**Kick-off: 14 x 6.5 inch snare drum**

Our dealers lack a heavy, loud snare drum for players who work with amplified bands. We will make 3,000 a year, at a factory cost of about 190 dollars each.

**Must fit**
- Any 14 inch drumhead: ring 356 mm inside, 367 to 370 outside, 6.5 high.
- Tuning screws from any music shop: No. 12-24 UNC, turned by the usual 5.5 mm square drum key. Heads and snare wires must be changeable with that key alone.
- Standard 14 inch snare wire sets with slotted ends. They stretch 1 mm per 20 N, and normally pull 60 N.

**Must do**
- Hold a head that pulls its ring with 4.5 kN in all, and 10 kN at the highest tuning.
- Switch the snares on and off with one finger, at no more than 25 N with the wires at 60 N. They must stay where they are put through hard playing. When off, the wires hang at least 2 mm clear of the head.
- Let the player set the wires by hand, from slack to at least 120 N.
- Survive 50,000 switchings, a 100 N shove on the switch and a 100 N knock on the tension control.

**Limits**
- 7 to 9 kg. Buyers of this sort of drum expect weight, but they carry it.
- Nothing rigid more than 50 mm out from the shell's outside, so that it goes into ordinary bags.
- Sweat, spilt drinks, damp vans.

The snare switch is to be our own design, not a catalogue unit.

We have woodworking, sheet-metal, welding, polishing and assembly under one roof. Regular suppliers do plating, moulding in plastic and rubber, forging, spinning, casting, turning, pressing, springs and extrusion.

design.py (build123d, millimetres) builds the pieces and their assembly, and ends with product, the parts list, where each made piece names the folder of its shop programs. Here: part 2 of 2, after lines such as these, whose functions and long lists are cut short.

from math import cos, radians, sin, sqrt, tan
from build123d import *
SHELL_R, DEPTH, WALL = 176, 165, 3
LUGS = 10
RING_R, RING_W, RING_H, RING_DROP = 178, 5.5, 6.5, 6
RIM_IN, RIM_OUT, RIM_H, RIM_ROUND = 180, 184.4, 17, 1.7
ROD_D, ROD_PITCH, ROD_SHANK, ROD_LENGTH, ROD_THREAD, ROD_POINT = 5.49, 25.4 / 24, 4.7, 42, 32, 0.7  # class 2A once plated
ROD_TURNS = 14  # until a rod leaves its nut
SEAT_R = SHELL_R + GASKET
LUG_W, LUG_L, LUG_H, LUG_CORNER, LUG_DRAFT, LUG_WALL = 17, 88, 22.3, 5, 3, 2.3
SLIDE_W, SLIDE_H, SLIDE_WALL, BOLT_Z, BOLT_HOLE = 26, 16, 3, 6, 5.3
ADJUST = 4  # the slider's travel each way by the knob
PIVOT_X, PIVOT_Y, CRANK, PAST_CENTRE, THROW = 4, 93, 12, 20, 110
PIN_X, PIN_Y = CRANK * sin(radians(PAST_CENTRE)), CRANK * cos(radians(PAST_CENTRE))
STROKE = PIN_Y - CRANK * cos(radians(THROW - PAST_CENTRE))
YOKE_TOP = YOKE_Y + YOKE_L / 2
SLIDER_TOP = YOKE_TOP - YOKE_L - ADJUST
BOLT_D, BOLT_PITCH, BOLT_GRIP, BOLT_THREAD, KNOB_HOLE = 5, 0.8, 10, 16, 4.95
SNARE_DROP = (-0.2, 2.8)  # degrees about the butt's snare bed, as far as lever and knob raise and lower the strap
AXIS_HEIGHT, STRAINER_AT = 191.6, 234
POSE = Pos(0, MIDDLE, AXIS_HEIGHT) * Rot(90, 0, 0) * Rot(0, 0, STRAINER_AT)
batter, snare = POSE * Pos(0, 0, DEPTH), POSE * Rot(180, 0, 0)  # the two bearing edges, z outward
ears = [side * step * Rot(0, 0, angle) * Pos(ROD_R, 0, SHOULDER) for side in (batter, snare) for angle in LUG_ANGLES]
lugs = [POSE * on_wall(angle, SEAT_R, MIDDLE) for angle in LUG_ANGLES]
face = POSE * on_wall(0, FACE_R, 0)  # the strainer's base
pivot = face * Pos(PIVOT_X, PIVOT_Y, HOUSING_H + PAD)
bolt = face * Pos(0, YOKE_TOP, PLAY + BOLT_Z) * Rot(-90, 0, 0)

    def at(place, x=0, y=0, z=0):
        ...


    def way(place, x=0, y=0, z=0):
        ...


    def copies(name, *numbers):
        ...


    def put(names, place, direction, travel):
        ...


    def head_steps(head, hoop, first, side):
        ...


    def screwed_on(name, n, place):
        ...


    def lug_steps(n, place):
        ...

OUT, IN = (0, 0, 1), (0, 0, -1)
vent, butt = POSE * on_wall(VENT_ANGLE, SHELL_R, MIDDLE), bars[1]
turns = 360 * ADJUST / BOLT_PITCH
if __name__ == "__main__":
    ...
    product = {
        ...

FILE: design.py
        "joints": [
            # The wave washer holds the lever when it is off; when it is on, the wires pull its roller past centre onto the stop
            {"name": "throw-off", "type": "hinge", "on": "drum", "moves": "lever", "at": at(pivot), "axis": way(pivot, *OUT), "range": [0, THROW], "holds_by": ["Wave washer-1", "Lever-1"]},
            {"name": "roller", "type": "hinge", "on": "lever", "moves": "roller", "at": at(pivot, PIN_X, PIN_Y), "axis": way(pivot, *OUT)},
            {"name": "lift", "type": "slide", "on": "drum", "moves": "yoke", "at": at(bolt), "axis": way(bolt, *OUT), "range": [-STROKE, CRANK - PIN_Y]},
            {"name": "tension", "type": "hinge", "on": "yoke", "moves": "knob", "at": at(bolt), "axis": way(bolt, *IN), "range": [-turns, turns], "after": {"throw-off": THROW}, "holds_by": ["Knob-1", "Yoke-1"]},
            {"name": "take-up", "type": "slide", "on": "yoke", "moves": "slider", "at": at(bolt), "axis": way(bolt, *OUT), "range": [-ADJUST, ADJUST]},
            {"name": "drop", "type": "hinge", "on": "drum", "moves": "snares", "at": at(POSE, -SHELL_R), "axis": way(POSE, 0, 1), "range": list(SNARE_DROP), "flexes": "Butt strap-1"},
            *[{"name": f"tune {n}", "type": "screw", "on": "drum", "moves": f"rod {n}", "at": at(ear), "axis": way(ear, *OUT), "pitch": ROD_PITCH, "range": [0, 360 * ROD_TURNS], "comes_out": True} for n, ear in enumerate(ears, 1)],
        ],
        "stops": [
            *[{"joint": "throw-off", "at": end, "between": ["Roller-1", "Strainer housing-1"]} for end in (0, THROW)],
            {"joint": "take-up", "at": ADJUST, "between": ["Slider-1", "Yoke-1"]}, {"joint": "take-up", "at": -ADJUST, "between": ["Slider-1", "Bolt clip-1"]},
        ],
        "loops": [{"type": "slot", "between": ["yoke", "roller"], "at": at(pivot, PIN_X, PIN_Y), "axis": way(pivot, *OUT), "along": way(pivot, 1)}],
        "couples": [{"follows": "take-up", "drive": "tension", "ratio": BOLT_PITCH / 360, "between": ["Slider nut-1", "Tension bolt-1"]}],
        "springs": [{"copy": "Spring-1", "from": ["slider", at(bolt, z=SLIDER_TOP - YOKE_TOP - 0.2)], "to": ["yoke", at(bolt, z=-SLIDE_WALL - 0.2)]}],
        "followers": [{"joint": "drop", "between": ["Snare wire set-1", "Strainer strap-1"], "toward": 1}],
        "bends": [["Strainer strap-1", "Snare hoop-1"], ["Snare head film-1", "Snare wire set-1"]],  # the slack strap lies on the gate's bar; the tight wires press into the film
        "order": [
            {"put": ["Shell-1"]},
            *[step for n, place in enumerate(lugs, 1) for step in lug_steps(n, place)],
            put(["Vent-1"], vent, OUT, 20), put(["Vent nut-1"], vent, IN, 20),
            {"group": "slider", "steps": [{"put": ["Slider-1"]}, put(["Slider nut-1"], face, IN, 20)]},
            {"group": "slides", "steps": [
                {"put": ["Yoke-1"]}, put(["Tension bolt-1"], bolt, IN, 40), put(["Knob-1"], bolt, OUT, 20),
                put(["Spring-1"], bolt, IN, 50), put(["@slider"], bolt, IN, 30), put(["Bolt clip-1"], face, IN, 20)]},
            {"group": "strainer", "steps": [
                {"put": ["Strainer housing-1"]}, put(["@slides"], face, IN, 30), put(["Strainer base-1"], face, IN, 20),
                put(copies("Housing screw", 1, 2, 3, 4), face, IN, 30),
                {"group": "lever", "steps": [{"put": ["Lever-1"]}, put(["Roller-1"], face, IN, 15), put(["Crank pin-1"], face, IN, 20)]},
                *[put([name], face, OUT, 30) for name in ("@lever", "Wave washer-1", "Pivot washer-1", "Lock washer-25", "Pivot screw-1")]]},
            put(["Foot gasket-1"], face, OUT, 10), *screwed_on("@strainer", LUGS + 1, face),
            put(["Foot gasket-2"], butt, OUT, 10), *screwed_on("Butt-1", LUGS + 2, butt),
            *head_steps(["Snare head film-1", "Snare head ring-1"], "Snare hoop-1", LUGS + 1, snare),
            *head_steps(["Batter film-1", "Head ring-1"], "Batter hoop-1", 1, batter),
            put(["Snare wire set-1"], snare, OUT, 30),
            {"put": ["Butt strap-1"], "in_place": "threaded"}, put(["Clamp bar-2"], butt, OUT, 30), put(copies("Clamp screw", 3, 4), butt, OUT, 30),
            {"put": ["Strainer strap-1"], "in_place": "threaded"}, put(["Clamp bar-1"], face, OUT, 30), put(copies("Clamp screw", 1, 2), face, OUT, 30),
        ],
        "spec": {
            "size": [2 * (SEAT_R + LUG_H), DEPTH + 2 * (RIM_H - RING_DROP), 2 * AXIS_HEIGHT], "grams": 7045,
            "work": [{"drive": "throw-off", "by": "finger", "out": "lift", "travel": STROKE, "newtons": 90}],  # 60 N in the wires, and the strap's friction round shell and hoop
            "loads": [
                {"on": "Swivel nut-1", "newtons": 1000, "way": way(batter, *OUT)},
                {"on": "Clamp bar-2", "newtons": 140, "way": way(snare, *OUT)},  # the wires at their tightest
                {"joint": "throw-off", "newtons": 100}, {"on": "Knob-1", "newtons": 100, "way": way(face, 1)},  # a hand's full force, and a knock
            ],
        },

        "show": [
            {"move": {"throw-off": THROW}, "seconds": 1.2},
            {"move": {"tension": 720}, "seconds": 1}, {"move": {"tension": 0}, "seconds": 1},
            {"move": {"throw-off": 0}, "seconds": 1.2},
            {"move": {f"tune {n}": 360 for n in range(1, LUGS + 1)}, "seconds": 1},
            {"move": {f"tune {n}": 0 for n in range(1, LUGS + 1)}, "seconds": 1},
        ],
    }
